A maker of care beds needs an electric linear actuator to raise and lower a section of the bed with a person on it. The load always pushes the actuator shut. It must rise smoothly, stop by itself at both ends, and stay put with the power off. A separate control box supplies it and reverses the polarity to reverse the travel. The actuator is used indoors, wiped clean, and sometimes dripped on. It is never opened in service; a worn unit is exchanged. Volume is 50,000 a year. This is a mid-priced product: cost matters, but not ahead of holding the patient.

The maker has the usual trade base for small drives: plastics and rubber moulding, light-metal casting, forging, presswork, sheet bending, welding, machining, gear cutting, powder metal, wire forming, extrusion, plating and painting, cable and board assembly, and catalogue suppliers.

| Target or limit | Value |
|---|---|
| Push, and load held | 3,500 N |
| Creep at full load, power off | under 1 mm in 10 minutes |
| Supply | 12 V DC; box cuts off at 10 A |
| Travel between automatic stops | 200 ± 3 mm |
| Pivot centres, retracted (bed frame) | 380 ± 5 mm |
| Full travel at full load | within 60 s |
| Duty | 2 minutes in 20 |
| Frame lugs, both ends | 6 mm thick, M8 bolt, reaching up to 16 mm past the bolt's centre |
| Drive body | within 260 × 180 × 90 mm |
| Ram and pivot ends | within 50 mm diameter |
| Control box mount | lug about 30 mm wide at its root; catch 16 × 18 mm, 5.5 mm high; shallow slot 41 × 3.5 mm; lock hole 4 mm, 6 mm deep, 143 mm ahead of the catch |
| Supply plug | two-pole, 6.2 mm pitch |
| Mass | at most 2.2 kg |
| Protection | IP41 |

The designer's answer:

**What the bed asks of the drive**

The load is one-sided: 3,500 N, always pushing the rod in. Lifting sizes the motor, while holding with the power off sizes the friction. Covering 200 mm in 60 s means at least 3.3 mm/s. The frame leaves about 380 mm between pivots when retracted, 200 of which is travel, so length is the scarcest thing here.

**Where the motor goes**

A 12 V, 120 W motor that gives 0.4 N m at 1,950 rpm is 58 mm across and 87 mm long. In line behind the screw it would replace about 55 mm of gear space and push the pivots past 400 mm before it had any gearing. Laid beside the screw it fits, but the reduction then takes two or three spur stages, with more noise and more shafts. I set it at right angles and use one worm stage. The body becomes an L, 157 mm wide, which the bed allows.

**Screw, ratio and holding**

A ball screw would save current, but 3,500 N on a 3 mm lead then turns it back with 1.7 N m, all of which a brake must hold. I take a trapezoidal Tr14x3 screw. Its lead angle is 4.4°, and greased friction of 0.1 gives a friction angle of 5.9°, so it just holds itself. A 4 mm lead would be at 6.1° and would not.

Lifting takes 3,500 N × 6.25 mm × tan 10.3° = 4.0 N m; I allow 4.6 for the bearing and other drag. With a 24:1 worm the screw turns at 81 rpm at the motor's rated point, which is 4.1 mm/s, or 49 s for the stroke. The worm stage is about 60% efficient, so 0.4 N m at the motor becomes 5.8 N m at the wheel. I estimate 7.5 A at 4.0 N m on the screw and 8.3 A at 4.6.

Friction of 0.1 is not guaranteed with fresh PTFE grease, so a wrap spring grips a drum on the worm wheel. Lifting opens it; a load that runs the screw back draws it tight. Wound 0.6 mm smaller in radius than it sits, its 1.5 mm square wire carries 0.25 N m of bending. Over 1.5 coils it therefore slips at 0.25 × (e^0.94 − 1) = 0.39 N m greased. The motor overcomes that when lowering.

**Carrying the push**

The push runs through front clevis, rod, thrust washer, nut, screw, bearing, housing and rear clevis. The rod is 22 × 1.5 mm stainless tube, polished for its seal. If the whole 577.5 mm between extended pivots were only as thick as the screw's 10.5 mm core, it would still buckle at 3.7 kN, and the rod is about eight times as stiff as that core.

The nut is acetal, with 33 mm of thread: 3,500 N over 648 mm² of flank is 5.4 MPa. The bare end of the rod would press its collar with 59 MPa, near acetal's yield, so a steel washer spreads that to 15 MPa. Rod, nut and clevis join by left-hand M20x1 threads, which the screw's torque tightens while pushing. Stakes keep them from backing out while lowering.

A double-row angular-contact bearing takes thrust both ways. Behind it, a sintered driver on the screw's flats takes the wheel's torque through splines with 1 mm of float, so when the housing gives, the thrust does not reach the plastic wheel. The wheel is acetal, moulded over a zinc insert. Its teeth are thickened by 0.45 mm at the expense of the steel worm's. A die-cast aluminium bracket holds motor, worm tip and wheel axle, so the mesh depends little on the plastic housing.

The housing is two PA6-GF30 mouldings split on the screw's axis, so the drive is laid in and closed over. Die-cast aluminium would creep less but is twice as dense, and mass is already tight. The bearing presses its wall over a 30 to 23 mm ring, 12 MPa, and ribs carry the force past the wheel to the rear clevis's flange. Flats on that flange take the torque. Walls are 2.5 mm with 5° of draft outside. The control box's lug and slot need one slide in the upper tool.

**Stopping at both ends**

Two switches 200 mm apart would need a long strip and a slotted tube. Instead the 30 mm aluminium guide tube itself moves. The washer meets the bush at the front, or the nut meets the tube's rolled-in rear rim, and drags the tube 2.5 mm; the rim then works one of two lever switches on a small board. Another 2.5 mm on, a snap ring meets a housing wall.

Two springs, each caged between washers and snap rings, centre the tube. At 24.7 N/mm and 13 mm of preload they hold it against 320 N of drag, and the switches trip at about 385 N. Free travel is 195 mm, and 2.5 mm of drag at each end makes 200. A 10 A diode across each switch passes only the reversed current; without it the motor could not back away from an open switch.

**Making and closing it**

At 50,000 a year, moulds and dies pay for the housings, bushes, nut, wheel, bracket, zinc parts and plug. Screw, worm and clevises are turned from bar, and the washers stamped. The guide tube is 6082-T6 aluminium. Its rear end must be softened first, which isn't in the model yet, as the hard alloy would be likely to crack in the rim's 1 mm inner radius. I buy the motor, bearing, switches, diodes, connector, tip bush, seal, snap rings and fasteners.

Bearing, driver and end nut go on the screw. Snap rings and springs are pressed onto the tube, and the bush is screwed in. Rod and nut enter from behind before the rim is rolled, and the assembly is run onto the screw. The front clevis follows. Motor, worm, bracket, wheel and brake form a second group, which slides onto the splines. Drive, rear clevis, wired board and cable are laid in the lower half, and eight screws close it.

**Check against the brief**

- Push 3,500 N: met by calculation for the drive, at 4.6 of the 5.8 N m available, or 5.1 at the top, where the nut also works against a centring spring. The housing's strength is to be tested. Dry, at friction 0.2, the screw alone needs 6.3 N m and the actuator will not lift, so it depends on its grease, which can't be renewed in service; an endurance run must show that it lasts.
- Creep: to be tested; screw and brake friction both vary.
- 12 V, 10 A: to be tested. The estimates are 7.5 to 8.3 A, but the centring spring adds about a tenth to the push over the last 2.5 mm of lift, which takes about 9 A and leaves little margin.
- Travel: 200 mm nominal between switch points; whether switch tolerance and run-on stay within ± 3 mm is still to be added up and measured.
- Retracted centres: 377.5 mm at the switch and 375 mm at the hard stop, against 375 to 385 mm; the same tolerances decide.
- Time: met, 49 s of the 60 allowed.
- Smooth rise: to be tested at full load.
- Duty: the motor's 10% rating covers 2 minutes in 20, and one full cycle takes 98 s, but heating inside the closed housing is to be tested.
- Frame lugs: met at both ends, with 6.2 mm slots for 6 mm lugs, reaching 18 mm past the pin for their 16, and 8.2 mm bores.
- Drive body: met, 232.5 × 157 × 77 mm with its collar, against 260 × 180 × 90 mm.
- Ram and pivot ends: met, as a circle of about 45 mm round the rod's axis holds bolt and nut, against 50 mm.
- Control box mount and plug: met, with a lug about 30 mm wide at its root, a 16 × 18 × 5.5 mm catch, a 41 × 3.5 mm slot, a 4 mm lock hole 6 mm deep and 143 mm ahead of the catch, and two poles at 6.2 mm.
- Mass: met by calculation, 2.14 kg against 2.2. Motor and shaft alone are 660 g. In steel the guide tube's 31 cm³ would weigh 244 g and bring the whole to 2.30 kg; in aluminium they weigh 84 g, which takes off 160 g. With 60 g to spare a sample has to be weighed, and the tube's rim checked for cracks after rolling and tested at stall together with the ring grooves.
- IP41: to be tested. The rod is sealed, but the floating tube leaves the housing through a 0.2 mm gap, and the seam has only a stepped lip. The bed's maker must name the cleaning agents to try on plastics and paint.
- Cost: not costed; quotes are needed before release.

Three weak spots remain. The plastic housing carries the full thrust for years, and its floor thins to 1.8 mm under the wheel, so it needs a long creep test. The actuator has only the motor's thermal cut-out and relies on the box's current limit in a stall; how fast that acts has to be asked of the buyer. Even at 10 A, a failed retract switch lets the screw pull the nut onto the rim with about 4.8 kN, and the bed's 3.5 kN adds to that; on 47 mm² of fin, 8.3 kN is about 180 MPa, and the fins will be crushed. The rim's 45° cone turns the same force into 1.3 kN of hoop tension on 6.4 mm², about 200 MPa, so the softened aluminium is likely to open too. The same nut and housing hold the patient, so a safe stop after one failed switch is missed. Before release a second retract switch with its own diode, both still missing from the model, must be added in series with the first, to open early enough for the motor to run down before the snap ring meets the wall. Only 2.5 mm are left for both, and it is still to be checked that three switches fit on the board with their levers reaching the round tube.

design.py (build123d, millimetres) builds the pieces and their assembly, and ends with product, the parts list, where each made piece names the folder of its shop programs. Its other words: bodies: what moves as one, the first standing still; joins: how the copies of a body hold; joints: a tree, each at 0 in the pose drawn; after: joints that move first; flexible: thin and springy; stops: copies that meet at the end of a range; couples: gears, screws, belts and cables; followers: pushed along until they touch; springs: their two ends; cables: drawn only; order: each copy with the way it comes from, and how far; show: about six seconds of the product at work; stands: false if it is held, hung or bolted down; mounted: what a wall, door or bench holds; along: threaded on before the wire is fixed; tube: a soft hose that may be pinched shut; pushed: stays until it is moved on; part_of: the larger machine; carries: the load of its use; yearly: how many are made in a year; spec: the ratings, loads, sizes and flows of such a product; lead: screwed in along its way; harnesses: wires and cables with their ends, holds and runs, cut to length. Part 1 of 2:

FILE: design.py
"""Electric linear actuator: 12 V, 3500 N, 200 mm stroke, with worm drive, wrap-spring brake and a floating guide tube that works the limit switches."""
from functools import cache
from math import acos, asin, cos, degrees, hypot, pi, radians, sin, sqrt, tan

from build123d import *


# Greased (friction 0.1), the rated push takes 0.29 of the motor's 0.4 Nm and 7.5 A, at 4.4 mm/s; the control box cuts off at RATED_AMPS
VOLTS, RATED_AMPS, RATED_PUSH, MOTOR_NM = 12, 10, 3500, 0.4
GREASE = "synthetic lithium grease NLGI 2 with PTFE"  # for life, on screw, nut, worm, wheel, axle, brake drum, rod seal and cam

# Housing: x runs back from its nose, y toward the motor, heights count from the seam on the screw's axis
DECK, ARM_FLOOR, ARM_STEP_Y = 22.5, 15, 46
LENGTH, HALF_WIDTH, ARM_X, ARM_Y = 223, 27, 147.5, 130
WALL, DRAFT, RIB_DRAFT, EDGE_R, ROOT_R, RIDGE_R = 2.5, 5, 0.5, 1.5, 0.8, 40
NOSE_PLAN = [(0, -HALF_WIDTH), (LENGTH, -HALF_WIDTH), (LENGTH, 44), (190, 44), (160, 53), (135, 34), (0, HALF_WIDTH)]
TOWER_PLAN = [(163.5, -HALF_WIDTH, 0), (205.5, -HALF_WIDTH, 0), (LENGTH, 29, 60), (LENGTH, 70, 400), (217, ARM_Y, 0), (ARM_X, ARM_Y, 0), (ARM_X, 20, 110)]  # x, y, blend radius
ROOF = [(-HALF_WIDTH, 47), (30, 54.5), (ARM_Y, 53.5)]
COLLAR_D, COLLAR_L, COLLAR_R = 43, 9.5, 4.5
# Lug, catch, slot and lock hole take a slide-on control box
LUG_SIDE, LUG_Y, LUG_W = [(152.5, 49), (145.5, 42), (146, 28), (151, 25)], 60.5, 30
LUG_RECESS_W, LUG_RECESS_H, LUG_RECESS_Z, LUG_RECESS_X = 23, 11, 35, 147.3
CATCH_AT, CATCH_SIZE, CATCH_TURN = (151, 23), (16, 18, 5.5), 10
SLOT_Y, SLOT_Z, SLOT_L, SLOT_H, SLOT_X = 99.5, 21.5, 41, 3.5, 150.7
LOCK_AT, LOCK_D, LOCK_DEPTH, LOCK_CHAMFER = (8, 20.5), 4, 6, 0.4
PAD_AT, PAD_D, PAD_H = (152.5, 109), 5, 2
STEP_Z, STEP_DEPTH, BEAD_Y, BEAD_D = 5.5, 0.7, 39.5, 1.2
CABLE_Y, CABLE_D = 110, 5.6
LIP_W, LIP_H, LIP_PLAY = 1.2, 1.5, 0.15
SCREW_L, BOSS_D, PILOT_D, CLEAR_D, WELL_D, BOSS_WALL, WELL_FLOOR = 19, 7.5, 2.9, 3.9, 7.2, 1.6, 9
BOSSES = [(20, -19.5, 0), (20, 19.5, 0), (110, -19.5, 0), (110, 19.5, 0), (204, -19.5, 0),
          (209.5, 26, 37), (162, 118.5, 37), (206, 118.5, 37)]  # x, y and the height where the halves' bosses meet

# Rod and clevises
STROKE, TRIP, FLOAT = 200, 2.5, 5  # the tube trips a switch after TRIP and meets its stop after FLOAT
FREE_TRAVEL = STROKE - 2 * TRIP
FRONT_PIN_X, REAR_PIN_X = -136.5, 243.5
ROD_X, ROD_D, ROD_WALL, ROD_THREAD, FINE_PITCH = -117, 22, 1.5, 20, 1  # left-hand threads, which the screw's torque tightens as it pushes
CLEVIS_NOSE, CLEVIS_CHAMFER, SLOT_W, SLOT_BACK, EYE_D = 10, 2, 6.2, 18, 10.2  # the slot takes a 6 mm frame lug
SHANK_L, RELIEF_D, RELIEF_L = 10, 18.4, 3
MOUTH_PLAY, MOUTH_L = 0.2, 1.2  # plain lead-in of the tubes' threads
LEAD_IN_D, LEAD_IN_L = 21.3, 1  # eases the rod through its seal (ISO 3601-2)
STAKE_D, STAKE_DEPTH, STAKE_TURN, STAKE_Z = 2.4, 0.5, 30, 1.9
FLANGE_X, FLANGE_D, FLANGE_L, FLANGE_AF = 215, 30, 4, 24
BOLT_D, BOLT_L, BUSH_TOP, BUSH_FLANGE_D, SLEEVE_COLLAR_D, SPOT_PLAY, SPOT_Z = 8, 35, 12.5, 16, 13, 1, 9.5
BOLT_PLAIN, BUSH_BORE, BUSH_GRIP = 23, 8.2, 0.1  # both liners of an eye bear on the M8 bolt's plain shank

# Guide tube and end stops
TUBE_X, TUBE_D, TUBE_WALL, TUBE_THREAD, TUBE_PLAY = -101, 30, 1.5, 28, 0.4
HEAD_L, WIPER_D, WIPER_L, GUIDE_BORE = 8, 25.5, 2, 22.15
PIP_D, PIP_DEPTH, PIP_Z, PIP_TURN = 1.2, 0.2, -3, -12
GUIDE_L, GUIDE_THREAD_L, GUIDE_TAIL_D, GUIDE_NOTCH = 27, 14, 26.8, 3  # bush and nut guide the extended rod over 50
SEAL_GROOVE_D, SEAL_GROOVE_W = 24.4, 2.15  # squeezes a 22 x 1.5 O-ring by 20%
NUT_D, NUT_L, NUT_SPIGOT, NUT_COLLAR, NUT_RELIEF_D, NUT_TAIL_D, FIN_W, FINS = 26.7, 13.5, 19.5, 3.5, 18.8, 22, 3, 8
WASHER_BORE, WASHER_D, WASHER_T = 20.2, 26.4, 2  # spreads the rod's push over the nut's collar, at 15 MPa
ROD_END = TUBE_X + GUIDE_L + FREE_TRAVEL
ROD_L, NUT_X = ROD_END - ROD_X, ROD_END + WASHER_T
RIM_DROP, RIM_R, RIM_STOCK = 3, 2.5, 3.85  # the tube's rear rim is rolled in at 45 degrees: inside the nut's stop, outside the switch cam
RIM_X = NUT_X + NUT_L - (TUBE_D - NUT_TAIL_D) / 2 + TUBE_WALL

# Each centring spring is caged on the tube between abutments and snap rings, so the tube stays put up to 320 N and trips at 385 N
SPRING_D, SPRING_WIRE, SPRING_L, SPRING_FREE, SPRING_COILS, ABUTMENT_BORE, ABUTMENT_T = 38.8, 4, 29, 42, 2.5, 30.5, 1.5
RING_X, RING_T, RING_D, RING_GAP, RING_SEAT_D, RING_GROOVE_W = 65, 1.5, 33.6, 3, 29, 1.6  # SW 30 snap rings
RING_PITCH = SPRING_L + 2 * ABUTMENT_T + RING_T
RINGS_X = [RING_X + k * RING_PITCH for k in (-1, 0, 1)]
SPRINGS_X = [x + RING_T / 2 + ABUTMENT_T for x in RINGS_X[:2]]

# Lead screw Tr14x3 (ISO 2904) in a 3200 double-row angular-contact bearing (ISO 15), good for 6500 N of thrust either way
SCREW_X, SCREW_D, LEAD, SCREW_ROOT, NUT_BORE, NUT_ROOT, FLANK_PLAY = -99.5, 14, 3, 10.5, 11, 14.5, 0.2
BEARING_X, BEARING_BORE, INNER_RING_D, BEARING_D, BEARING_W, SHOULDER_D = 146, 10, 16, 30, 14, 23
SCREW_COLLAR, RUNOUT_L, SCREW_FLATS, TAIL_D, TAIL_L, TAIL_RELIEF_D, TAIL_RELIEF_L = 3, 5, 8.4, 8, 8.5, 6.4, 2.5
DRIVER_L, DRIVER_HUB_D, DRIVER_HUB_L, SPLINES, SPLINE_D, SPLINE_ROOT, SPLINE_W = 15, 15, 6, 8, 20, 16.5, 3.5
SPLINE_FLOAT = 1  # keeps the thrust off the wheel when the housing gives
TAIL_X = BEARING_X + BEARING_W + DRIVER_L - 3

# Worm gear, 24 to 1, right-handed; the plastic teeth are THICKEN over half the pitch, which comes off the steel worm with the backlash
MOTOR_X, MODULE, TEETH, PRESSURE, THICKEN, BACKLASH, WORM_PITCH_D, WHEEL_W = 184, 1.5, 24, 20, 0.45, 0.25, 9, 12
HELIX = degrees(asin(MODULE / WORM_PITCH_D))
WORM_LEAD = pi * MODULE / cos(radians(HELIX))
WHEEL_R = TEETH * WORM_LEAD / (2 * pi)
CENTRES = WHEEL_R + WORM_PITCH_D / 2
WORM_D, WORM_ROOT = WORM_PITCH_D + 2 * MODULE, WORM_PITCH_D - 2.5 * MODULE
WORM_TIP, WORM_HALF, WORM_HUB, WORM_END, JOURNAL_D, SOCKET_L, CROSS_PIN_Y, CROSS_PIN_D = -20.5, 8, 13, 30, 4.97, 12, 25, 2
DRUM_D, RIM_BORE, WEB_END, SPOKES, SPOKE_W = 28, 28.8, -3.5, 12, 1.4
HUB_FROM, HUB_D, HUB_END, AXLE_D, AXLE_L = -2, 11.5, 8, 6, 20
DRUM_FROM = BEARING_X + BEARING_W + DRIVER_HUB_L - MOTOR_X
INSERT_D, INSERT_L, INSERT_BORE, FLUTE_D, INSERT_DRAFT = 24, 12, 15.6, 3, 1
# The brake is meant to slip when the motor lowers: at 0.4 Nm greased and 1.4 dry, of the 5.8 Nm that the wheel gives
BRAKE_WIRE, BRAKE_COILS, BRAKE_PITCH, BRAKE_BEND, BRAKE_LEG, BRAKE_GRIP = 1.5, 1.5, 2, 3, 24, 0.6  # free, its radius is BRAKE_GRIP less
BRAKE_R = (DRUM_D + BRAKE_WIRE) / 2
BRAKE_KNEE = sqrt((BRAKE_R + BRAKE_BEND) ** 2 - BRAKE_BEND ** 2)
BRAKE_START = degrees(asin(BRAKE_BEND / (BRAKE_R + BRAKE_BEND)))

# Motor and bracket
MOTOR_Y, CAN_D, CAN_L, BRUSH_D, BRUSH_L, END_D, END_L = 33, 58, 59, 48, 19, 20, 9
SPIGOT_D, SPIGOT_L, MOTOR_PCD, SHAFT_D, SHAFT_L = 18, 2.5, 29, 8, 13.5
LEADS_Y, LEADS_DROP, LEADS_BLOCK = 102, 27.5, (12, 9, 12)
PLATE_T, PLATE_FRONT, BRACKET_LOW, BRACKET_HIGH, BRIDGE_X, BRIDGE_T, CAST_DRAFT = 4, -20, -7, 43.5, 12, 3.5, 1.5
TIP_BORE, TIP_BUSH_D, TIP_BUSH_L, TIP_LUG_R, AXLE_BOSS_D, AXLE_BOSS, SEAT_TO = 5, 8, 8, 6, 12, (8.5, 18.5), 4.5
BRIDGE_TOP, BRIDGE_KNEE = CENTRES + TIP_LUG_R + 1, 19
ANCHOR_W, ANCHOR_T, ANCHOR_H, ANCHOR_POST_D, ANCHOR_HOLE = 9, 3, 10.5, 7, 2.25

# Switch board, cable and plug
BOARD_Y, BOARD_T, BOARD_FROM, BOARD_TO, BOARD_H, NOTCH_W, NOTCH_DEPTH = 28.8, 1.2, -27.5, 22, 27, 3.6, 2
SWITCH_SIZE, HINGE_AT, LEVER_L, LEVER_W, LEVER_T, LEVER_R = (19.8, 6.4, 10.2), (-8, 0, 10.4), 16, 3.6, 0.3, 1.8  # subminiature lever switch
LEVER_FREE, LEVER_HELD = 10, 1.8  # degrees off the case, free and riding on the tube; it switches at 5.5
CAM_X = RIM_X + 2.5  # here the rim's cone switches a lever; the outer limit lies TRIP ahead of it and the inner one TRIP behind
SWITCH_Y, PADS_X, PAD_PITCH, PAD_HOLE = 3.5, 18, 5.4, 1.75
DIODE_SIZE, DIODE_AT = (6.5, 4.6, 1.1), (-8, 9.8)  # one across each switch lets the motor back away while that switch is open
GROMMET_D, GROMMET_L, GROMMET_X = 13, 4, 150.7
PLUG_AT, PLUG_TURN, PLUG_L, PLUG_W, PLUG_H, PLUG_TAPER, PLUG_NECK = (-85.5, 126), 115, 51, 18, 13, 22, 10.5
BEND_L, BEND_D, BEND_RIBS, BEND_GAP = 16, (10.5, 8.5), 5, 1.3
LATCH_W, LATCH_L, CONNECTOR_SIZE = 5, 6, (22, 13.5, 8.5)

# Ribs inside the housing as x0, x1, y0, y1 and how far they stop short of the seam
RIB, FRONT_WALL_T, THRUST_T, RIB_Y = 1.6, 3, 4, (19, 23)
LOWER_STRUTS_Y, UPPER_STRUTS_Y = [(-16, -12), (-2, 2), (12, 16)], [(-13, -10), (4, 7), (15, 18)]
GEAR_PLAY, TIP_PLAY, END_PLAY, FORK_PLAY, WHEEL_ROOM = 1.2, 0.9, 0.2, 0.3, WHEEL_W / 2 + 2
STOP_T, BRACE_Y, BRACE_L, BRACE_SHORT = 3, 9, 24, 13.5
SPRING_SEAT, RING_STOP = RING_PITCH - RING_T / 2 + END_PLAY, RING_PITCH + RING_T / 2 + FLOAT + 0.1
BEARING_END, BRIDGE = BEARING_X + BEARING_W, MOTOR_X + BRIDGE_X
FRONT_GUSSET, REAR_GUSSET = (BEARING_END, MOTOR_X - WHEEL_ROOM - 0.7), (MOTOR_X + AXLE_BOSS[1] + GEAR_PLAY, FLANGE_X)
NOTCHES_X = BOSSES[3][0] - CAM_X, BEARING_X - FRONT_WALL_T / 2 - CAM_X
CAGE_RIBS = [(SPRING_SEAT, RIB, -30, 40, 0), (RING_STOP, STOP_T, -30, 40, 0), *[(SPRING_SEAT + 1, BRACE_L, y - RIB / 2, y + RIB / 2, BRACE_SHORT) for y in (-BRACE_Y, BRACE_Y)]]
RIBS = [
    *[(*sorted((RING_X + way * x, RING_X + way * (x + length))), *rest) for x, length, *rest in CAGE_RIBS for way in (1, -1)],  # spring seats, tube guides and stops, braces
    (BOSSES[3][0] - RIB / 2, BOSSES[3][0] + RIB / 2, BOSSES[3][1], 40, 0),  # board's front seat
    (BEARING_X - FRONT_WALL_T, BEARING_X, -30, 50, 0), (BEARING_X + 5.5, BEARING_END - 5.5, -30, RIB_Y[1], 0),  # bearing box
    (BEARING_END, BEARING_END + THRUST_T, -30, RIB_Y[1], 0), (BEARING_X - 1, BEARING_END + 1, *RIB_Y, 0),
    (FLANGE_X - THRUST_T, LENGTH, -FLANGE_D / 2, FLANGE_D / 2, 0), (FLANGE_X - THRUST_T, FLANGE_X, -30, 0, 0),  # clevis box
    *[(ARM_X, GROMMET_X + GROMMET_L + RIB, y, y + RIB, 0) for y in (CABLE_Y - 3.8 - RIB, CABLE_Y + 3.8)],  # grommet's seat
]
CRADLES_Y, CAN_STOP = (MOTOR_Y + 17, MOTOR_Y + CAN_L - 9), MOTOR_Y + CAN_L + 0.4
LOWER_RIBS = [
    (BEARING_END, FLANGE_X, *RIB_Y, 8), (BEARING_END, MOTOR_X, *RIB_Y, ANCHOR_W / 2),  # thrust rib
    (MOTOR_X - WHEEL_ROOM + 0.5, BRIDGE - FORK_PLAY, *RIB_Y, 0), (BRIDGE + BRIDGE_T + FORK_PLAY, FLANGE_X, *RIB_Y, 0),  # the bracket's fork
    *[(x0, x1, *y, short) for y in LOWER_STRUTS_Y for x0, x1, short in ((*FRONT_GUSSET, 0), (*REAR_GUSSET, 0), (BEARING_END, FLANGE_X, 8))],  # thrust struts under the wheel
    *[(MOTOR_X - 19, LENGTH, y, y + RIB, 2) for y in CRADLES_Y], (MOTOR_X + 12, LENGTH, CAN_STOP, CAN_STOP + RIB, 0),  # motor cradles and rear stop
]
UPPER_RIBS = [
    # thrust struts over the worm; their front gussets end above the brake spring's leg and its anchor
    *[(x0, x1, *y, short) for y in UPPER_STRUTS_Y for x0, x1, short in ((*FRONT_GUSSET, ANCHOR_W / 2), (*REAR_GUSSET, 0), (BEARING_END, FLANGE_X, BRIDGE_TOP + GEAR_PLAY))],
    *[(MOTOR_X - 25, LENGTH, y, y + RIB, CENTRES + 3) for y in (*CRADLES_Y, CAN_STOP)],  # motor cradles and rear stop
    (ARM_X, MOTOR_X + PLATE_FRONT - 1, MOTOR_Y - 0.5 - RIB, MOTOR_Y - 0.5, CENTRES),  # motor's front stop
]

BASE = (Align.CENTER, Align.CENTER, Align.MIN)


def drafted(sketch, z0, z1, angle):
    """The sketch laid at z0 and narrowing by the angle toward z1."""
    solid = Solid.extrude_taper(sketch.face(), (0, 0, abs(z1 - z0)), angle)
    return Pos(0, 0, z0) * (solid if z1 > z0 else solid.mirror(Plane.XY))


def peg(x, y, d, tip, root, angle=RIB_DRAFT):
    """An upright cone, d across at its tip and wider toward its root."""
    height = abs(root - tip)
    return Solid.make_cone(d / 2, d / 2 + height * tan(radians(angle)), height, Plane((x, y, tip), z_dir=(0, 0, root - tip)))


def bore(d, x0, x1, y=0):
    """A cylinder that lies along x in the seam."""
    return Solid.make_cylinder(d / 2, x1 - x0, Plane((x0, y, 0), x_dir=(0, 1, 0), z_dir=(1, 0, 0)))


def turned(*outline):
    """A body of revolution about z from (diameter, z) corners."""
    with BuildPart() as part:
        with BuildSketch(Plane.XZ):
            Polygon(*[(d / 2, z) for d, z in outline], align=None)
        revolve(axis=Axis.Z)
    return part.part


def grooves(pitch_d, width, floor_d, open_d, flank, lead, start, turns):
    """The turns of a right-handed thread groove that has this width at the pitch diameter."""
    floor, mouth = (width / 2 + way * abs(d - pitch_d) / 2 * tan(radians(flank)) for d, way in ((floor_d, -1), (open_d, 1)))
    with BuildPart() as turn:
        with BuildLine():
            Helix(lead, lead, pitch_d / 2)
        with BuildSketch(Plane.XZ):
            Polygon((floor_d / 2, -floor), (open_d / 2, -mouth), (open_d / 2, mouth), (floor_d / 2, floor), align=None)
        sweep(is_frenet=True)
    return [Pos(0, 0, start + k * lead) * turn.part for k in range(turns)]


@cache
def plans(inset):
    """The nose and the motor tower in the seam's plane."""
    with BuildSketch() as nose:
        Polygon(*NOSE_PLAN, align=None)
        if inset:
            offset(amount=-inset, kind=Kind.INTERSECTION)
    with BuildSketch() as tower:
        Polygon(*[(x, y) for x, y, r in TOWER_PLAN], align=None)
        for x, y, r in TOWER_PLAN:
            if r:
                fillet(tower.vertices().sort_by_distance((x, y, 0))[0], r)
        if inset:
            offset(amount=-inset, kind=Kind.INTERSECTION)
    return nose.sketch, tower.sketch


@cache
def hull(side, inset=0):
    """The solid form of the upper (1) or lower (-1) half, or the room so far inside it."""
    nose_plan, tower_plan = plans(inset)
    with BuildPart() as nose:
        add(drafted(nose_plan, 0, side * (DECK - inset), DRAFT))
        fillet([e for e in nose.edges() if abs(e.center().Z) > 1], EDGE_R)
    with BuildPart() as part:
        if side > 0:
            add(drafted(tower_plan, 0, ROOF[1][1] + 1, DRAFT))
            with BuildSketch(Plane.YZ) as gable:
                Polygon((-HALF_WIDTH, -1), (ARM_Y, -1), *[(y, z - inset) for y, z in ROOF[::-1]], align=None)
                fillet(gable.vertices().sort_by(Axis.Y)[-1], RIDGE_R)
            extrude(amount=LENGTH + 1, mode=Mode.INTERSECT)
        else:
            add(drafted(tower_plan, 0, inset - ARM_FLOOR, DRAFT))
        fillet([e for e in part.edges() if abs(e.center().Z) > 1], EDGE_R)
        add(nose.part)
    return part.part


def rib(x0, x1, y0, y1, short, side):
    """A drafted rib from the floor or roof toward the seam."""
    root = ROOF[1][1]
    grow = 2 * (root - short) * tan(radians(RIB_DRAFT))
    with BuildSketch() as plan:
        with Locations(((x0 + x1) / 2, (y0 + y1) / 2)):
            Rectangle(x1 - x0 + grow, y1 - y0 + grow)
    return drafted(plan.sketch, side * root, side * short, RIB_DRAFT)


def seam_band(outer, inner, height):
    """A strip that follows the wall between two insets: the lip, or its rebate."""
    with BuildPart() as part:
        with BuildSketch():
            add(plans(outer))
            add(plans(inner), mode=Mode.SUBTRACT)
        extrude(amount=height)
    return part.part


def collared(side):
    """A half's solid form, with its part of the round collar where the guide tube leaves."""
    with BuildPart() as part:
        with BuildSketch() as section:
            Polygon((WALL, 0), (WALL, COLLAR_D / 2), (1 - COLLAR_L, COLLAR_D / 2), (-COLLAR_L - 1, 0), align=None)
            fillet(section.vertices().group_by(Axis.Y)[-1].sort_by(Axis.X)[0], COLLAR_R)
        revolve(axis=Axis((0, 0, 0), (side, 0, 0)), revolution_arc=180)
        add(hull(side))
        fillet(part.edges().filter_by_position(Axis.X, 0.2, WALL).filter_by(lambda e: abs(hypot(e.center().Y, e.center().Z) - COLLAR_D / 2) < 0.05), ROOT_R)
    return part.part


@cache
def seats():
    """What the two halves close round: tube, bearing, wheel, rear clevis, board, motor and cable."""
    with BuildPart() as hollow:  # keeps the collar's wall even
        with BuildSketch() as section:
            Polygon((0, 0), (-0.5, COLLAR_D / 2 - WALL), (1 + WALL - COLLAR_L, COLLAR_D / 2 - WALL), (WALL - COLLAR_L - 1, 0), align=None)
            fillet(section.vertices().group_by(Axis.Y)[-1].sort_by(Axis.X)[0], COLLAR_R - WALL)
        revolve(axis=Axis.X)
    with BuildSketch() as flange:
        with Locations((FLANGE_X + FLANGE_L / 2 + 0.05, 0)):
            Rectangle(FLANGE_L + 0.35, FLANGE_AF + 0.35)
    with BuildSketch() as board:
        with Locations((CAM_X + (BOARD_FROM + BOARD_TO) / 2, BOARD_Y - BOARD_T / 2)):
            Rectangle(BOARD_TO - BOARD_FROM + 1, BOARD_T + 0.3)
    return [
        hollow.part,
        bore(TUBE_D + TUBE_PLAY, -2 * COLLAR_L, CAM_X),
        *[bore(RING_D + GEAR_PLAY, x - FLOAT - 0.75, x + FLOAT + 0.75) for x in RINGS_X[::2]],
        bore(SHOULDER_D, BEARING_X - FRONT_WALL_T - 1, BEARING_END + THRUST_T + 1),
        bore(BEARING_D, BEARING_X - END_PLAY, BEARING_END),
        bore(DRUM_D + 2 * GEAR_PLAY, BEARING_END + THRUST_T + END_PLAY, MOTOR_X),
        bore(DRUM_D + 2 * (BRAKE_WIRE + GEAR_PLAY), MOTOR_X - MOTOR_PCD / 2 - BRAKE_PITCH, MOTOR_X),
        bore(2 * (WHEEL_R + MODULE + TIP_PLAY), MOTOR_X - WHEEL_ROOM, MOTOR_X + WHEEL_ROOM),
        bore(ROD_D + 0.2, FLANGE_X + 1, LENGTH + 1),
        bore(CABLE_D + 0.2, ARM_X - 1, GROMMET_X + GROMMET_L + RIB + 1, CABLE_Y),
        bore(GROMMET_D - 1, GROMMET_X, GROMMET_X + GROMMET_L, CABLE_Y),
        *[Solid.make_cylinder(d / 2, length, Plane((MOTOR_X, MOTOR_Y, CENTRES), z_dir=(0, 1, 0))) for d, length in ((CAN_D, CAN_L), (BRUSH_D + 1, CAN_L + 5))],
        *[drafted(flange.sketch, 0, side * (DECK - WALL), RIB_DRAFT) for side in (1, -1)],
        *[drafted(board.sketch, 0, side * (BOARD_H / 2 - NOTCH_DEPTH + play), RIB_DRAFT) for side, play in ((1, 0.3), (-1, 0))],
    ]


def arm_face(z):
    return ARM_X + z * tan(radians(DRAFT))


def make_lower_housing():
    with BuildPart() as room:
        add(hull(-1, WALL))
        add([rib(*r, -1) for r in RIBS + LOWER_RIBS], mode=Mode.SUBTRACT)
    with BuildPart() as part:
        add([collared(-1), peg(*PAD_AT, PAD_D, -ARM_FLOOR - PAD_H, 1 - ARM_FLOOR, DRAFT)])
        add(room.part, mode=Mode.SUBTRACT)
        add(seam_band(WALL - LIP_W, WALL, LIP_H))
        with BuildSketch(Plane.XZ.offset(-CABLE_Y)):  # the arm's face steps back under the cable
            Polygon((ARM_X, -STEP_Z), (ARM_X, -ARM_FLOOR), *[(arm_face(z) + STEP_DEPTH, -z) for z in (ARM_FLOOR, STEP_Z)], align=None)
        extrude(amount=CABLE_Y - ARM_STEP_Y, mode=Mode.SUBTRACT)
        for x, y, z in BOSSES:
            floor = 1 - (ARM_FLOOR if y > ARM_STEP_Y else DECK)
            add([peg(x, y, BOSS_D, z, z - WELL_FLOOR), peg(x, y, WELL_D + 2 * BOSS_WALL, z - WELL_FLOOR + WALL, floor)])
        add(screw_wells(), mode=Mode.SUBTRACT)
        for seat in seats():
            add(seat, mode=Mode.SUBTRACT)
    return part.part


def screw_wells():
    """The housing screws go in from below"""
    return [hole for x, y, z in BOSSES for hole in (peg(x, y, WELL_D, z - WELL_FLOOR, -DECK - 1), peg(x, y, CLEAR_D, z, z - WELL_FLOOR))]


def lock_hole():
    return peg(*LOCK_AT, LOCK_D, DECK - LOCK_DEPTH, DECK + 1) + peg(*LOCK_AT, LOCK_D, DECK - LOCK_CHAMFER, DECK + 1, 45)


def catch(inset=0):
    """The block on the deck that the control box latches behind."""
    with BuildSketch() as plan:
        with Locations(CATCH_AT):
            RectangleRounded(CATCH_SIZE[0] - 2 * inset, CATCH_SIZE[1] - 2 * inset, 2, rotation=CATCH_TURN)
    with BuildPart() as part:
        add(drafted(plan.sketch, DECK - 1 - inset, DECK + CATCH_SIZE[2] - inset, DRAFT))
        fillet(part.edges().group_by(Axis.Z)[-1], 1)
    return part.part


def lug_relief():
    """The wall is thinned behind the lug so that it doesn't sink"""
    with BuildSketch() as plan:
        with Locations((ARM_X + WALL / 2 + 0.1, LUG_Y)):
            Rectangle(LUG_W, LUG_W + 8, align=(Align.MIN, Align.CENTER))
    return drafted(plan.sketch, 0, LUG_SIDE[0][1] - 2, DRAFT)


def thrust_relief():
    """The tower's wall is thinned where the thrust wall runs into it"""
    with BuildSketch() as plan:
        add(plans(WALL / 2 + 0.1)[1])
        with Locations((ARM_X, -3.5 * WALL)):
            Rectangle(DRUM_D, DRUM_D - 2 * WALL, align=(Align.MIN, Align.MIN), mode=Mode.INTERSECT)
    return drafted(plan.sketch, 0, ROOF[0][1] + 1, DRAFT)


def make_upper_housing():
    with BuildPart() as room:
        add([hull(1, WALL), catch(WALL), lug_relief(), thrust_relief()])
        add([rib(*r, 1) for r in RIBS + UPPER_RIBS], mode=Mode.SUBTRACT)
        add([peg(x, y, BOSS_D, z, ROOF[1][1]) for x, y, z in BOSSES], mode=Mode.SUBTRACT)
        add(peg(*LOCK_AT, LOCK_D + 2 * BOSS_WALL, DECK - LOCK_DEPTH - BOSS_WALL, DECK), mode=Mode.SUBTRACT)
    with BuildPart() as lug:
        with BuildSketch(Plane.XZ.offset(-LUG_Y)):
            Polygon(*LUG_SIDE, align=None)
        extrude(amount=LUG_W, both=True)
        with BuildSketch(Plane.YZ.offset(LUG_SIDE[0][0])):
            with Locations((LUG_Y, LUG_RECESS_Z)):
                Rectangle(LUG_W, 2 * LUG_W)
        extrude(amount=-10, taper=2 * DRAFT, mode=Mode.INTERSECT)
        fillet(lug.edges().filter_by_position(Axis.X, 0, LUG_SIDE[3][0]), 1)
    with BuildPart() as part:
        add([collared(1), lug.part, catch()])
        deck = part.faces().sort_by_distance((RING_X, 0, DECK))[0]
        risers = part.faces().filter_by(lambda face: face.bounding_box().max.Z > DECK + 1)
        fillet((deck.edges() & risers.edges()).sort_by(Axis.Y), ROOT_R)
        with Locations(Location((arm_face(DECK - 1), BEAD_Y, DECK - 1), (0, DRAFT, 0))):
            Cylinder(BEAD_D / 2, ROOF[1][1] - DECK - 1, align=BASE)
        add(room.part, mode=Mode.SUBTRACT)
        add(seam_band(WALL - LIP_W - LIP_PLAY, WALL + 2 * LIP_PLAY, LIP_H + 2 * LIP_PLAY), mode=Mode.SUBTRACT)
        for x, y, z, width, height in ((LUG_RECESS_X, LUG_Y, LUG_RECESS_Z, LUG_RECESS_W, LUG_RECESS_H), (SLOT_X, SLOT_Y, SLOT_Z, SLOT_L, SLOT_H)):
            with BuildSketch(Plane.YZ.offset(x)):
                with Locations((y, z)):
                    RectangleRounded(width, height, 0.5)
            extrude(amount=-WALL - 0.5, mode=Mode.SUBTRACT)
        add([lock_hole(), *[peg(x, y, PILOT_D - 0.2, z + SCREW_L - WELL_FLOOR + (4 if z else 10), z) for x, y, z in BOSSES]], mode=Mode.SUBTRACT)
        for seat in seats():
            add(seat, mode=Mode.SUBTRACT)
    return part.part


def threaded_tube(d, wall, length, thread, *depths):
    """A tube from z = 0 with a fine thread inside its front end, or inside both."""
    with BuildPart() as part:
        add(ring(d - 2 * wall, d, length))
        for end, depth in zip((Plane.YX, Plane.XY.offset(length)), depths):
            with Locations(end):
                CounterBoreHole(thread / 2, (thread + MOUTH_PLAY) / 2, MOUTH_L, depth)
    return part.part


def guide_tube_blank(length):
    with BuildPart() as part:
        add(threaded_tube(TUBE_D, TUBE_WALL, length, TUBE_THREAD, GUIDE_THREAD_L + 2))
        with Locations(*[(0, 0, x - TUBE_X - RING_GROOVE_W / 2) for x in RINGS_X]):
            add(ring(RING_SEAT_D, RING_D, RING_GROOVE_W), mode=Mode.SUBTRACT)
    return part.part


def make_guide_tube():
    """Its rear rim is rolled in once rod and nut are inside."""
    r, knee, slant = TUBE_D / 2, TUBE_WALL * tan(radians(45 / 2)), TUBE_WALL * sin(radians(45))
    with BuildPart() as part:
        add(guide_tube_blank(RIM_X - TUBE_X - RIM_R))
        with BuildSketch(Plane.XZ.shift_origin((0, 0, RIM_X - TUBE_X))) as rim:
            Polygon((r - TUBE_WALL, -RIM_R), (r, -RIM_R), (r, knee), (r - RIM_DROP, knee + RIM_DROP), (r - RIM_DROP - slant, knee + RIM_DROP - slant), (r - TUBE_WALL, 0), align=None)
            fillet(rim.vertices().sort_by_distance((r, knee, 0))[0], RIM_R)
            fillet(rim.vertices().sort_by_distance((r - TUBE_WALL, 0, 0))[0], RIM_R - TUBE_WALL)
        revolve(axis=Axis.Z)
    return part.part


def rod_blank():
    with BuildPart() as part:
        add(threaded_tube(ROD_D, ROD_WALL, ROD_L, ROD_THREAD, SHANK_L + 1, NUT_SPIGOT))
        add(turned((LEAD_IN_D, 0), (ROD_D, 0), (ROD_D, LEAD_IN_L)), mode=Mode.SUBTRACT)
    return part.part


def make_rod():
    """A dimple staked behind the last thread at each end keeps clevis and nut from backing out."""
    with BuildPart() as part:
        add(rod_blank())
        for d, mode in ((ROD_THREAD + MOUTH_PLAY + 0.1, Mode.ADD), (ROD_D, Mode.SUBTRACT)):
            with Locations(*[Rot(0, 0, STAKE_TURN) * Location((-d / 2, 0, z), (0, 90, 0)) for z in (STAKE_Z, ROD_L - STAKE_Z)]):
                Cone(STAKE_D / 2, STAKE_D / 6, STAKE_DEPTH, align=BASE, mode=mode)
    return part.part


def make_thrust_washer():
    return ring(WASHER_BORE, WASHER_D, WASHER_T)


def tube_bush_blank(front_bore, rear_bore):
    """Its tail is the nut's front stop; the notches there unscrew it from the mould."""
    nose = -HEAD_L - WIPER_L
    with BuildPart() as part:
        add(turned((front_bore, nose), (WIPER_D - 0.5, nose), (WIPER_D, -HEAD_L), (TUBE_D, -HEAD_L), (TUBE_D + 0.3, 0), (TUBE_THREAD, 0), (TUBE_THREAD, GUIDE_THREAD_L - 0.5),
                   (GUIDE_TAIL_D, GUIDE_THREAD_L), (GUIDE_TAIL_D - 0.25, GUIDE_L), (GUIDE_BORE + 1, GUIDE_L), (rear_bore, GUIDE_L - GUIDE_BORE - 1 + rear_bore)))
        with Locations((0, 0, GUIDE_L)):
            Box(TUBE_D, GUIDE_NOTCH, GUIDE_NOTCH, mode=Mode.SUBTRACT)
        with Locations(Rot(0, 0, PIP_TURN) * Location((-TUBE_D / 2 - 0.1, 0, PIP_Z), (0, 90, 0))):
            Cylinder(PIP_D / 2, 2 * PIP_DEPTH, mode=Mode.SUBTRACT)
    return part.part


def make_tube_bush():
    with BuildPart() as part:
        add(tube_bush_blank(GUIDE_BORE, GUIDE_BORE))
        with Locations((0, 0, -HEAD_L / 2)):
            Cylinder(SEAL_GROOVE_D / 2, SEAL_GROOVE_W, mode=Mode.SUBTRACT)
    return part.part


def make_spring_abutment():
    return ring(ABUTMENT_BORE, SPRING_D, ABUTMENT_T)


def make_snap_ring():
    with BuildPart() as part:
        add(ring(RING_SEAT_D, RING_D, RING_T))
        Box(RING_D, RING_GAP, RING_D, align=(Align.MIN, Align.CENTER, Align.CENTER), mode=Mode.SUBTRACT)
    return part.part


def make_centring_spring():
    return ring(SPRING_D - 2 * SPRING_WIRE, SPRING_D, SPRING_L)


def clevis(flange_d, *shank):
    """A slotted eye, spot-faced for its liners' flanges, with its pin along x through the origin; the shank follows toward +z."""
    with BuildPart() as part:
        add(turned((0, -CLEVIS_NOSE), (ROD_D - 2 * CLEVIS_CHAMFER, -CLEVIS_NOSE), (ROD_D, CLEVIS_CHAMFER - CLEVIS_NOSE), *shank))
        with BuildSketch(Plane.XY.offset(SLOT_BACK)):
            Rectangle(SLOT_W, 2 * ROD_D)
        extrude(amount=-SLOT_BACK - CLEVIS_NOSE, mode=Mode.SUBTRACT)
        with Locations(Plane.YZ):
            Hole(EYE_D / 2)
        with Locations(*[Plane((way * SPOT_Z, 0, 0), z_dir=(way, 0, 0)) for way in (1, -1)]):
            Cylinder((flange_d + SPOT_PLAY) / 2, ROD_D, align=BASE, mode=Mode.SUBTRACT)
    return part.part


def make_front_clevis():
    seat = ROD_X - FRONT_PIN_X
    return clevis(BUSH_FLANGE_D, (ROD_D, seat), (RELIEF_D, seat), (RELIEF_D, seat + RELIEF_L), (ROD_THREAD, seat + RELIEF_L),
                  (ROD_THREAD, seat + SHANK_L - 0.8), (RELIEF_D, seat + SHANK_L), (0, seat + SHANK_L))


def make_rear_clevis():
    end = REAR_PIN_X - FLANGE_X
    with BuildPart() as part:
        add(clevis(SLEEVE_COLLAR_D, (ROD_D, end - FLANGE_L), (FLANGE_D, end - FLANGE_L), (FLANGE_D, end), (0, end)))
        Box(2 * FLANGE_D, FLANGE_AF, 3 * end, mode=Mode.INTERSECT)  # the flats take the screw's torque
    return part.part


def eye_liner(*flange):
    """Pressed into one cheek of a clevis up to its flange, where the bolt's head or nut keeps it."""
    d, foot = EYE_D + BUSH_GRIP, SLOT_W / 2 + 0.2
    return turned((BUSH_BORE + 0.2, foot), (d - 0.6, foot), (d, foot + 0.6), (d, SPOT_Z), *flange, (BUSH_BORE, BUSH_TOP))


def make_eye_bush():
    return eye_liner((BUSH_FLANGE_D, SPOT_Z), (BUSH_FLANGE_D, SPOT_Z + 1.5), (BUSH_FLANGE_D - 4, BUSH_TOP))


def make_eye_sleeve():
    return eye_liner((SLEEVE_COLLAR_D, SPOT_Z), (SLEEVE_COLLAR_D, BUSH_TOP))


def make_lead_screw():
    shoulder, tail = BEARING_X - SCREW_X, TAIL_X - SCREW_X
    thread_end, neck = shoulder - SCREW_COLLAR - RUNOUT_L, SCREW_ROOT - 0.1
    with BuildPart() as part:
        add(turned((0, 0), (SCREW_D - 4, 0), (SCREW_D, 2), (SCREW_D, thread_end), (0, thread_end)))
        add(grooves(SCREW_D - LEAD / 2, LEAD / 2, SCREW_ROOT, SCREW_D + 0.4, 15, LEAD, -LEAD, int(thread_end / LEAD) + 3), mode=Mode.SUBTRACT)
        add(turned((0, thread_end), (neck, thread_end), (neck, shoulder - SCREW_COLLAR), (SCREW_D, shoulder - SCREW_COLLAR), (SCREW_D, shoulder),
                   (BEARING_BORE, shoulder), (BEARING_BORE, tail - 0.5), (BEARING_BORE - 1, tail), (TAIL_RELIEF_D, tail), (TAIL_RELIEF_D, tail + TAIL_RELIEF_L),
                   (TAIL_D, tail + TAIL_RELIEF_L), (TAIL_D, tail + TAIL_L - 0.8), (TAIL_RELIEF_D, tail + TAIL_L), (0, tail + TAIL_L)))
        with Locations(*[(way * (SCREW_FLATS / 2 + 1), 0, shoulder + BEARING_W - 0.5) for way in (1, -1)]):
            Box(2, SCREW_D, DRIVER_L, align=BASE, mode=Mode.SUBTRACT)
    return part.part


def drive_nut_blank(front_bore, rear_bore):
    with BuildSketch() as fin:
        Rectangle(NUT_D + 1, FIN_W)
    with BuildPart() as part:
        add(turned((0, -NUT_SPIGOT), (ROD_THREAD - 1, -NUT_SPIGOT), (ROD_THREAD, 0.5 - NUT_SPIGOT), (ROD_THREAD, 0), (NUT_D, 0),
                   (NUT_D, NUT_COLLAR), (ROD_THREAD - 1, NUT_COLLAR), (ROD_THREAD - 1.3, NUT_L), (0, NUT_L)))
        with PolarLocations(0, FINS // 2, angular_range=180):
            add(drafted(fin.sketch, 1, NUT_L, 1))
        heel = NUT_D - 0.2
        add(turned((front_bore, -NUT_SPIGOT), (NUT_D, -NUT_SPIGOT), (NUT_D, 0), (heel, NUT_L - (heel - NUT_TAIL_D) / 2), (NUT_TAIL_D, NUT_L), (rear_bore, NUT_L)), mode=Mode.INTERSECT)
    return part.part


def make_drive_nut():
    start = (SCREW_X - NUT_X + NUT_SPIGOT + LEAD / 2) % LEAD - NUT_SPIGOT - 2 * LEAD
    with BuildPart() as part:
        add(drive_nut_blank(NUT_BORE, NUT_BORE))
        add(grooves(SCREW_D - LEAD / 2, LEAD / 2 + FLANK_PLAY, NUT_ROOT, NUT_BORE - 0.4, 15, LEAD, start, int((NUT_SPIGOT + NUT_L) / LEAD) + 3), mode=Mode.SUBTRACT)
        add(Pos(0, 0, -WASHER_T - RELIEF_L) * ring(NUT_RELIEF_D, NUT_D, RELIEF_L), mode=Mode.SUBTRACT)
    return part.part


def spline(play):
    """The straight-sided splines between driver and wheel."""
    with BuildSketch() as plan:
        with PolarLocations(0, SPLINES // 2, angular_range=180):
            Rectangle(SPLINE_D + 2 * play, SPLINE_W + 2 * play)
        Circle(SPLINE_ROOT / 2 + play)
    return plan.sketch


def driver_bore():
    with BuildSketch() as plan:
        Circle(BEARING_BORE / 2 + 0.04)
        Rectangle(SCREW_FLATS + 0.08, SCREW_D, mode=Mode.INTERSECT)
    return plan.sketch


def make_spline_driver():
    with BuildPart() as part:
        Cylinder(DRIVER_HUB_D / 2, DRIVER_HUB_L, align=BASE)
        with BuildSketch(Plane.XY.offset(DRIVER_HUB_L)):
            add(spline(0))
        extrude(amount=DRIVER_L - DRIVER_HUB_L)
        extrude(driver_bore(), DRIVER_L, mode=Mode.SUBTRACT)
    return part.part


def insert_body():
    """The insert's outside: flutes key it to the plastic."""
    with BuildSketch() as plan:
        Circle(INSERT_D / 2)
        with PolarLocations(INSERT_D / 2, SPLINES, start_angle=180 / SPLINES):
            Circle(FLUTE_D / 2, mode=Mode.SUBTRACT)
    return drafted(plan.sketch, DRUM_FROM, DRUM_FROM + INSERT_L, INSERT_DRAFT)


def make_wheel_insert():
    depth = DRIVER_L - DRIVER_HUB_L + SPLINE_FLOAT
    with BuildPart() as part:
        add(insert_body())
        add(drafted(spline(0.3), DRUM_FROM, DRUM_FROM + depth, INSERT_DRAFT), mode=Mode.SUBTRACT)
        add(peg(0, 0, INSERT_BORE, DRUM_FROM + INSERT_L, DRUM_FROM + depth, 3), mode=Mode.SUBTRACT)
    return part.part


def wheel_blank(front_d, rear_d):
    """Brake drum, rim, web and hub; spokes back the rim under the mesh."""
    half = WHEEL_W / 2
    with BuildSketch() as spoke:
        with Locations(((HUB_D + RIM_BORE) / 4, 0)):
            Rectangle((RIM_BORE - HUB_D) / 2 + 1, SPOKE_W)
    with BuildPart() as part:
        with PolarLocations(0, SPOKES):
            add(drafted(spoke.sketch, WEB_END, half - 0.5, 1))
        add(turned((0, DRUM_FROM), (DRUM_D - 0.12, DRUM_FROM), (DRUM_D + 0.12, -half), (front_d, -half), (rear_d, half),
                   (RIM_BORE + 0.2, half), (RIM_BORE, WEB_END), (RIM_BORE - 6, WEB_END), (HUB_D + 0.3, 1), (HUB_D, HUB_END), (0, HUB_END)))
        add(turned((0, DRUM_FROM), (INSERT_BORE, DRUM_FROM), (INSERT_BORE, 1.5 - half), (TAIL_D + 2, HUB_FROM),
                   (AXLE_D + 0.35, HUB_FROM), (AXLE_D + 0.15, HUB_END), (0, HUB_END)), mode=Mode.SUBTRACT)
        add(insert_body(), mode=Mode.SUBTRACT)
    return part.part


def make_worm_wheel():
    pressure = acos(1 / sqrt(1 + (tan(radians(PRESSURE)) / cos(radians(HELIX))) ** 2))
    base, root, tip = WHEEL_R * cos(pressure), WHEEL_R - 1.25 * MODULE, WHEEL_R + MODULE
    twist = degrees(WHEEL_W * tan(radians(HELIX)) / WHEEL_R)

    def flank(r, way):
        roll = acos(min(base / r, 1))
        angle = (WORM_LEAD / 2 - THICKEN) / (2 * WHEEL_R) + tan(roll) - roll - tan(pressure) + pressure
        return r * cos(angle), way * r * sin(angle)

    with BuildSketch(Plane.XY.offset(-WHEEL_W / 2)) as gap:
        with BuildLine():
            radii = [base + (tip + 0.2 - base) * (k / 5) ** 2 for k in range(6)]
            for way in (1, -1):
                Spline(*[flank(r, way) for r in radii])
            ThreePointArc(flank(base, 1), (root, 0), flank(base, -1))
            Line(flank(radii[-1], 1), flank(radii[-1], -1))
        make_face()
    with BuildPart() as part:
        add(wheel_blank(2 * tip, 2 * tip))
        with PolarLocations(0, TEETH, start_angle=180 / TEETH - twist / 2):
            add(Solid.extrude_linear_with_rotation(gap.sketch.face(), (0, 0, -WHEEL_W / 2), (0, 0, WHEEL_W), twist), mode=Mode.SUBTRACT)
    return part.part


def make_worm():
    """The motor's front ball bearing takes its 250 N of thrust."""
    neck = WORM_ROOT - 0.075
    with BuildPart() as part:
        Cylinder(WORM_D / 2, 2 * WORM_HALF)
        add(grooves(WORM_PITCH_D, WORM_LEAD / 2 + THICKEN + BACKLASH, WORM_ROOT, WORM_D + 0.4, PRESSURE, WORM_LEAD, -3.25 * WORM_LEAD, 7), mode=Mode.SUBTRACT)
        add(turned((0, WORM_TIP), (JOURNAL_D - 1, WORM_TIP), (JOURNAL_D, WORM_TIP + 0.5), (JOURNAL_D, -WORM_HALF), (0, -WORM_HALF)))
        add(turned((0, WORM_HALF), (neck, WORM_HALF), (neck, WORM_HUB), (WORM_D, WORM_HUB), (WORM_D, WORM_END),
                   (SHAFT_D, WORM_END), (SHAFT_D, WORM_END - SOCKET_L), (0, WORM_END - SOCKET_L)))
        with Locations(Plane((0, 0, CROSS_PIN_Y), z_dir=(1, 0, 0))):
            Hole(CROSS_PIN_D / 2)
    return part.part


def make_brake_spring():
    """Square wire that lies flat on the drum, wound left-handed from its leg: extending opens it, a load that runs the screw back draws it tight."""
    with BuildPart() as part:
        with BuildLine():
            straight = Line((0, BRAKE_LEG), (0, BRAKE_KNEE))
            knee = JernArc(straight @ 1, straight % 1, BRAKE_BEND, 90 - BRAKE_START)
        with BuildSketch(Plane.XZ.offset(-BRAKE_LEG)):
            Rectangle(BRAKE_WIRE, BRAKE_WIRE)
        sweep()
        coils = Rot(0, 0, 90 - BRAKE_START) * Edge.make_helix(BRAKE_PITCH, BRAKE_COILS * BRAKE_PITCH, BRAKE_R, lefthand=True)
        sweep(part.faces().sort_by_distance(knee @ 1)[0], coils, is_frenet=True)
    return part.part


def make_spring_anchor():
    with BuildSketch() as foot:
        SlotCenterPoint((0, CENTRES / 2), (0, CENTRES), ANCHOR_W)
    with BuildPart() as part:
        add([drafted(foot.sketch, 0, ANCHOR_T, 3), peg(0, 0, ANCHOR_POST_D, ANCHOR_H, 1, 2)])
        add([peg(0, 0, 3, ANCHOR_H - 3, 0, 2), peg(0, 0, ANCHOR_HOLE, ANCHOR_H, ANCHOR_H - 3, 2), peg(0, CENTRES, 4.5, ANCHOR_T, 0, 3)], mode=Mode.SUBTRACT)
    return part.part


def bracket_casting(spigot_d):
    """Its origin is the wheel's centre: motor plate, lug for the worm's tip, and the bridge between them with the axle's boss."""
    slope, inner, lug = tan(radians(CAST_DRAFT)), MOTOR_Y - PLATE_T, WORM_TIP + TIP_BUSH_L / 2
    reach = BRIDGE_X - PLATE_FRONT
    with BuildSketch() as bridge:
        Polygon((-7, BRACKET_LOW), (MOTOR_Y + 1, BRACKET_LOW), (MOTOR_Y + 1, BRACKET_HIGH), (inner - 3, BRACKET_HIGH),
                (BRIDGE_KNEE, BRIDGE_TOP), (WORM_TIP - 0.5, BRIDGE_TOP), (WORM_TIP - 0.5, CENTRES - TIP_LUG_R - 1), align=None)
    with BuildSketch() as lug_root:
        with Locations((lug, CENTRES)):
            RectangleRounded(TIP_BUSH_L, 2 * TIP_LUG_R + 0.5, 1)
    with BuildPart() as part:
        with BuildSketch(Plane.XZ.offset(-MOTOR_Y)) as plate:
            Polygon((BRIDGE_X, BRACKET_LOW), (BRIDGE_X, BRACKET_HIGH), (-6, BRACKET_HIGH - 1), (PLATE_FRONT, CENTRES + 7), (PLATE_FRONT, BRACKET_LOW + reach * slope), align=None)
            fillet(plate.vertices().filter_by_position(Axis.X, PLATE_FRONT, 0), 4)
        extrude(amount=2 * PLATE_T)
        split(bisect_by=Plane((PLATE_FRONT, inner - 0.2, 0), z_dir=(slope, 1, 0)))
        with Locations(Plane.YZ):
            add([drafted(bridge.sketch, BRIDGE_X, BRIDGE_X + BRIDGE_T, CAST_DRAFT), drafted(lug_root.sketch, BRIDGE_X, -TIP_LUG_R, CAST_DRAFT),
                 peg(0, 0, AXLE_BOSS_D, AXLE_BOSS[0], BRIDGE_X, 3), peg(0, 0, AXLE_BOSS_D, AXLE_BOSS[1], BRIDGE_X + BRIDGE_T, 3)])
        split(bisect_by=Plane.XZ.offset(-MOTOR_Y))
        if spigot_d:
            with Locations(Plane((0, MOTOR_Y, CENTRES), z_dir=(0, -1, 0))):
                add(peg(0, 0, spigot_d, PLATE_T + 1.5, 0, 3), mode=Mode.SUBTRACT)
    return part.part


def make_motor_bracket():
    with BuildPart() as part:
        add(bracket_casting(SPIGOT_D - 1))
        with Locations((SEAT_TO, MOTOR_Y - PLATE_T, CENTRES)):  # milled seat of the screws and the anchor
            Box(CAN_D, 2, 2 * CAN_D, align=(Align.MAX, Align.MAX, Align.CENTER), mode=Mode.SUBTRACT)
        with BuildSketch(Plane.XZ.offset(-MOTOR_Y).shift_origin((0, MOTOR_Y, CENTRES))):
            Circle(SPIGOT_D / 2)
            with PolarLocations(MOTOR_PCD / 2, 3, start_angle=90, angular_range=270):
                Circle(4.5 / 2)
        extrude(amount=PLATE_T + 1.5, mode=Mode.SUBTRACT)
        with Locations(Plane((0, 0, CENTRES), z_dir=(0, 1, 0))):
            Hole(TIP_BUSH_D / 2)
        with Locations(Plane.YZ):
            Hole(AXLE_D / 2)
    return part.part

def make_switch_board():
    """Its notches straddle the housing's ribs."""
    with BuildPart() as part:
        with BuildSketch() as plan:
            with Locations(((BOARD_FROM + BOARD_TO) / 2, 0)):
                Rectangle(BOARD_TO - BOARD_FROM, BOARD_H)
            with Locations(*[(x, way * BOARD_H / 2) for x in NOTCHES_X for way in (1, -1)]):
                RectangleRounded(NOTCH_W, 2 * NOTCH_DEPTH, 0.5, mode=Mode.SUBTRACT)
            with Locations((PADS_X, 0)), GridLocations(0, PAD_PITCH, 1, 4):
                Circle(PAD_HOLE / 2, mode=Mode.SUBTRACT)
        extrude(amount=BOARD_T)
    return part.part


def make_cable_grommet():
    """Moulded onto the cable's jacket; the housing squeezes it and takes the pull"""
    return turned((CABLE_D - 0.1, 0), (GROMMET_D, 0), (GROMMET_D - 0.2, GROMMET_L), (CABLE_D - 0.1, GROMMET_L))


def make_connector():
    length, width, height = CONNECTOR_SIZE
    with BuildPart() as part:
        with Locations((PLUG_L - length / 2, 0, 0)):
            Box(length, width, height)
        with Locations((PLUG_L - LATCH_L / 2, 0, height / 2)):  # catch for the mating latch
            Box(LATCH_L / 2, LATCH_W - 2, 1.5, align=BASE)
        with BuildSketch(Plane.YZ.offset(PLUG_L)):
            with GridLocations(6.2, 0, 2, 1):
                RectangleRounded(5, 5, 1)
                Circle(1, mode=Mode.SUBTRACT)
        extrude(amount=-length / 2, mode=Mode.SUBTRACT)
    return part.part


def make_plug():
    with BuildSketch() as plan:
        Polygon((0, -PLUG_NECK / 2), (PLUG_TAPER, -PLUG_W / 2), (PLUG_L, -PLUG_W / 2), (PLUG_L, PLUG_W / 2), (PLUG_TAPER, PLUG_W / 2), (0, PLUG_NECK / 2), align=None)
        fillet(plan.vertices(), 1.2)
    with BuildPart() as part:
        add(drafted(plan.sketch, 0, PLUG_H / 2, 1.5))
        fillet(part.edges().group_by(Axis.Z)[-1], 0.8)
        mirror(about=Plane.XY)
        with BuildSketch():  # ribbed bend relief
            Polygon((1, 0), (1, BEND_D[0] / 2), (-BEND_L, BEND_D[1] / 2), (-BEND_L, 0), align=None)
            with Locations(*[(-0.2 - k * BEND_L / BEND_RIBS, CABLE_D / 2 + 0.8) for k in range(BEND_RIBS)]):
                Rectangle(BEND_GAP, PLUG_H, align=(Align.MAX, Align.MIN), mode=Mode.SUBTRACT)
        revolve(axis=Axis.X)
        with BuildSketch(Plane.XY.offset(PLUG_H / 2)):  # thumb grip
            with Locations((PLUG_TAPER / 2 - 1, 0)), GridLocations(2.2, 0, 4, 1):
                Rectangle(1.2, 6.5)
        extrude(amount=0.4)
        with Locations((PLUG_L, 0, CONNECTOR_SIZE[2] / 2)):
            Box(2 * LATCH_L, LATCH_W, PLUG_H, align=BASE, mode=Mode.SUBTRACT)
        with Locations((PLUG_L, 0, 0)):
            Box(2 * CONNECTOR_SIZE[0], *CONNECTOR_SIZE[1:], mode=Mode.SUBTRACT)
        add(bore(CABLE_D, -BEND_L, PLUG_L), mode=Mode.SUBTRACT)
    return part.part


def make_motor():
    """Its face is at z = 0 and the can follows toward +z."""
    brushes = CAN_L + BRUSH_L
    with BuildPart() as part:
        add(turned((SHAFT_D + 0.05, -SPIGOT_L), (SPIGOT_D - 0.05, -SPIGOT_L), (SPIGOT_D - 0.05, 0), (CAN_D, 0), (CAN_D, CAN_L), (BRUSH_D, CAN_L), (BRUSH_D, brushes),
                   (END_D, brushes), (END_D, brushes + END_L), (0, brushes + END_L), (0, brushes), (SHAFT_D + 0.05, brushes)))
        with Locations((0, LEADS_DROP - 1, LEADS_Y - MOTOR_Y)):
            Box(*LEADS_BLOCK)
        with PolarLocations(MOTOR_PCD / 2, 4):
            Cylinder(2, 8, align=BASE, mode=Mode.SUBTRACT)
    return part.part


def make_motor_shaft():
    with BuildPart() as part:
        add(turned((0, -SHAFT_L), (SHAFT_D - 1, -SHAFT_L), (SHAFT_D, 0.5 - SHAFT_L), (SHAFT_D, CAN_L + BRUSH_L - 0.1), (0, CAN_L + BRUSH_L - 0.1)))
        with Locations(Plane((0, 0, CROSS_PIN_Y - MOTOR_Y), z_dir=(1, 0, 0))):
            Hole(CROSS_PIN_D / 2)
    return part.part


def make_limit_switch():
    with BuildPart() as part:
        Box(*SWITCH_SIZE, align=BASE)
        with Locations(HINGE_AT), GridLocations(0, LEVER_W + 1.1, 1, 2):  # ears of the lever's hinge
            Box(2, 1, 1.4)
            Cylinder(LEVER_T / 2 + 0.05, 1, rotation=(90, 0, 0), mode=Mode.SUBTRACT)
    return part.part


def make_switch_lever():
    """From its hinge along x, with a simulated roller at the end."""
    with BuildPart() as part:
        with BuildSketch(Plane.XZ):
            with Locations((LEVER_L, 0)):
                Circle(LEVER_R)
                Circle(LEVER_R - LEVER_T, mode=Mode.SUBTRACT)
                Rectangle(LEVER_L, LEVER_L, align=(Align.CENTER, Align.MAX), mode=Mode.SUBTRACT)
            Rectangle(LEVER_L - LEVER_R + LEVER_T / 2, LEVER_T, align=(Align.MIN, Align.CENTER))
        extrude(amount=LEVER_W / 2, both=True)
        Cylinder(LEVER_T / 2, LEVER_W + 2, rotation=(90, 0, 0))
    return part.part
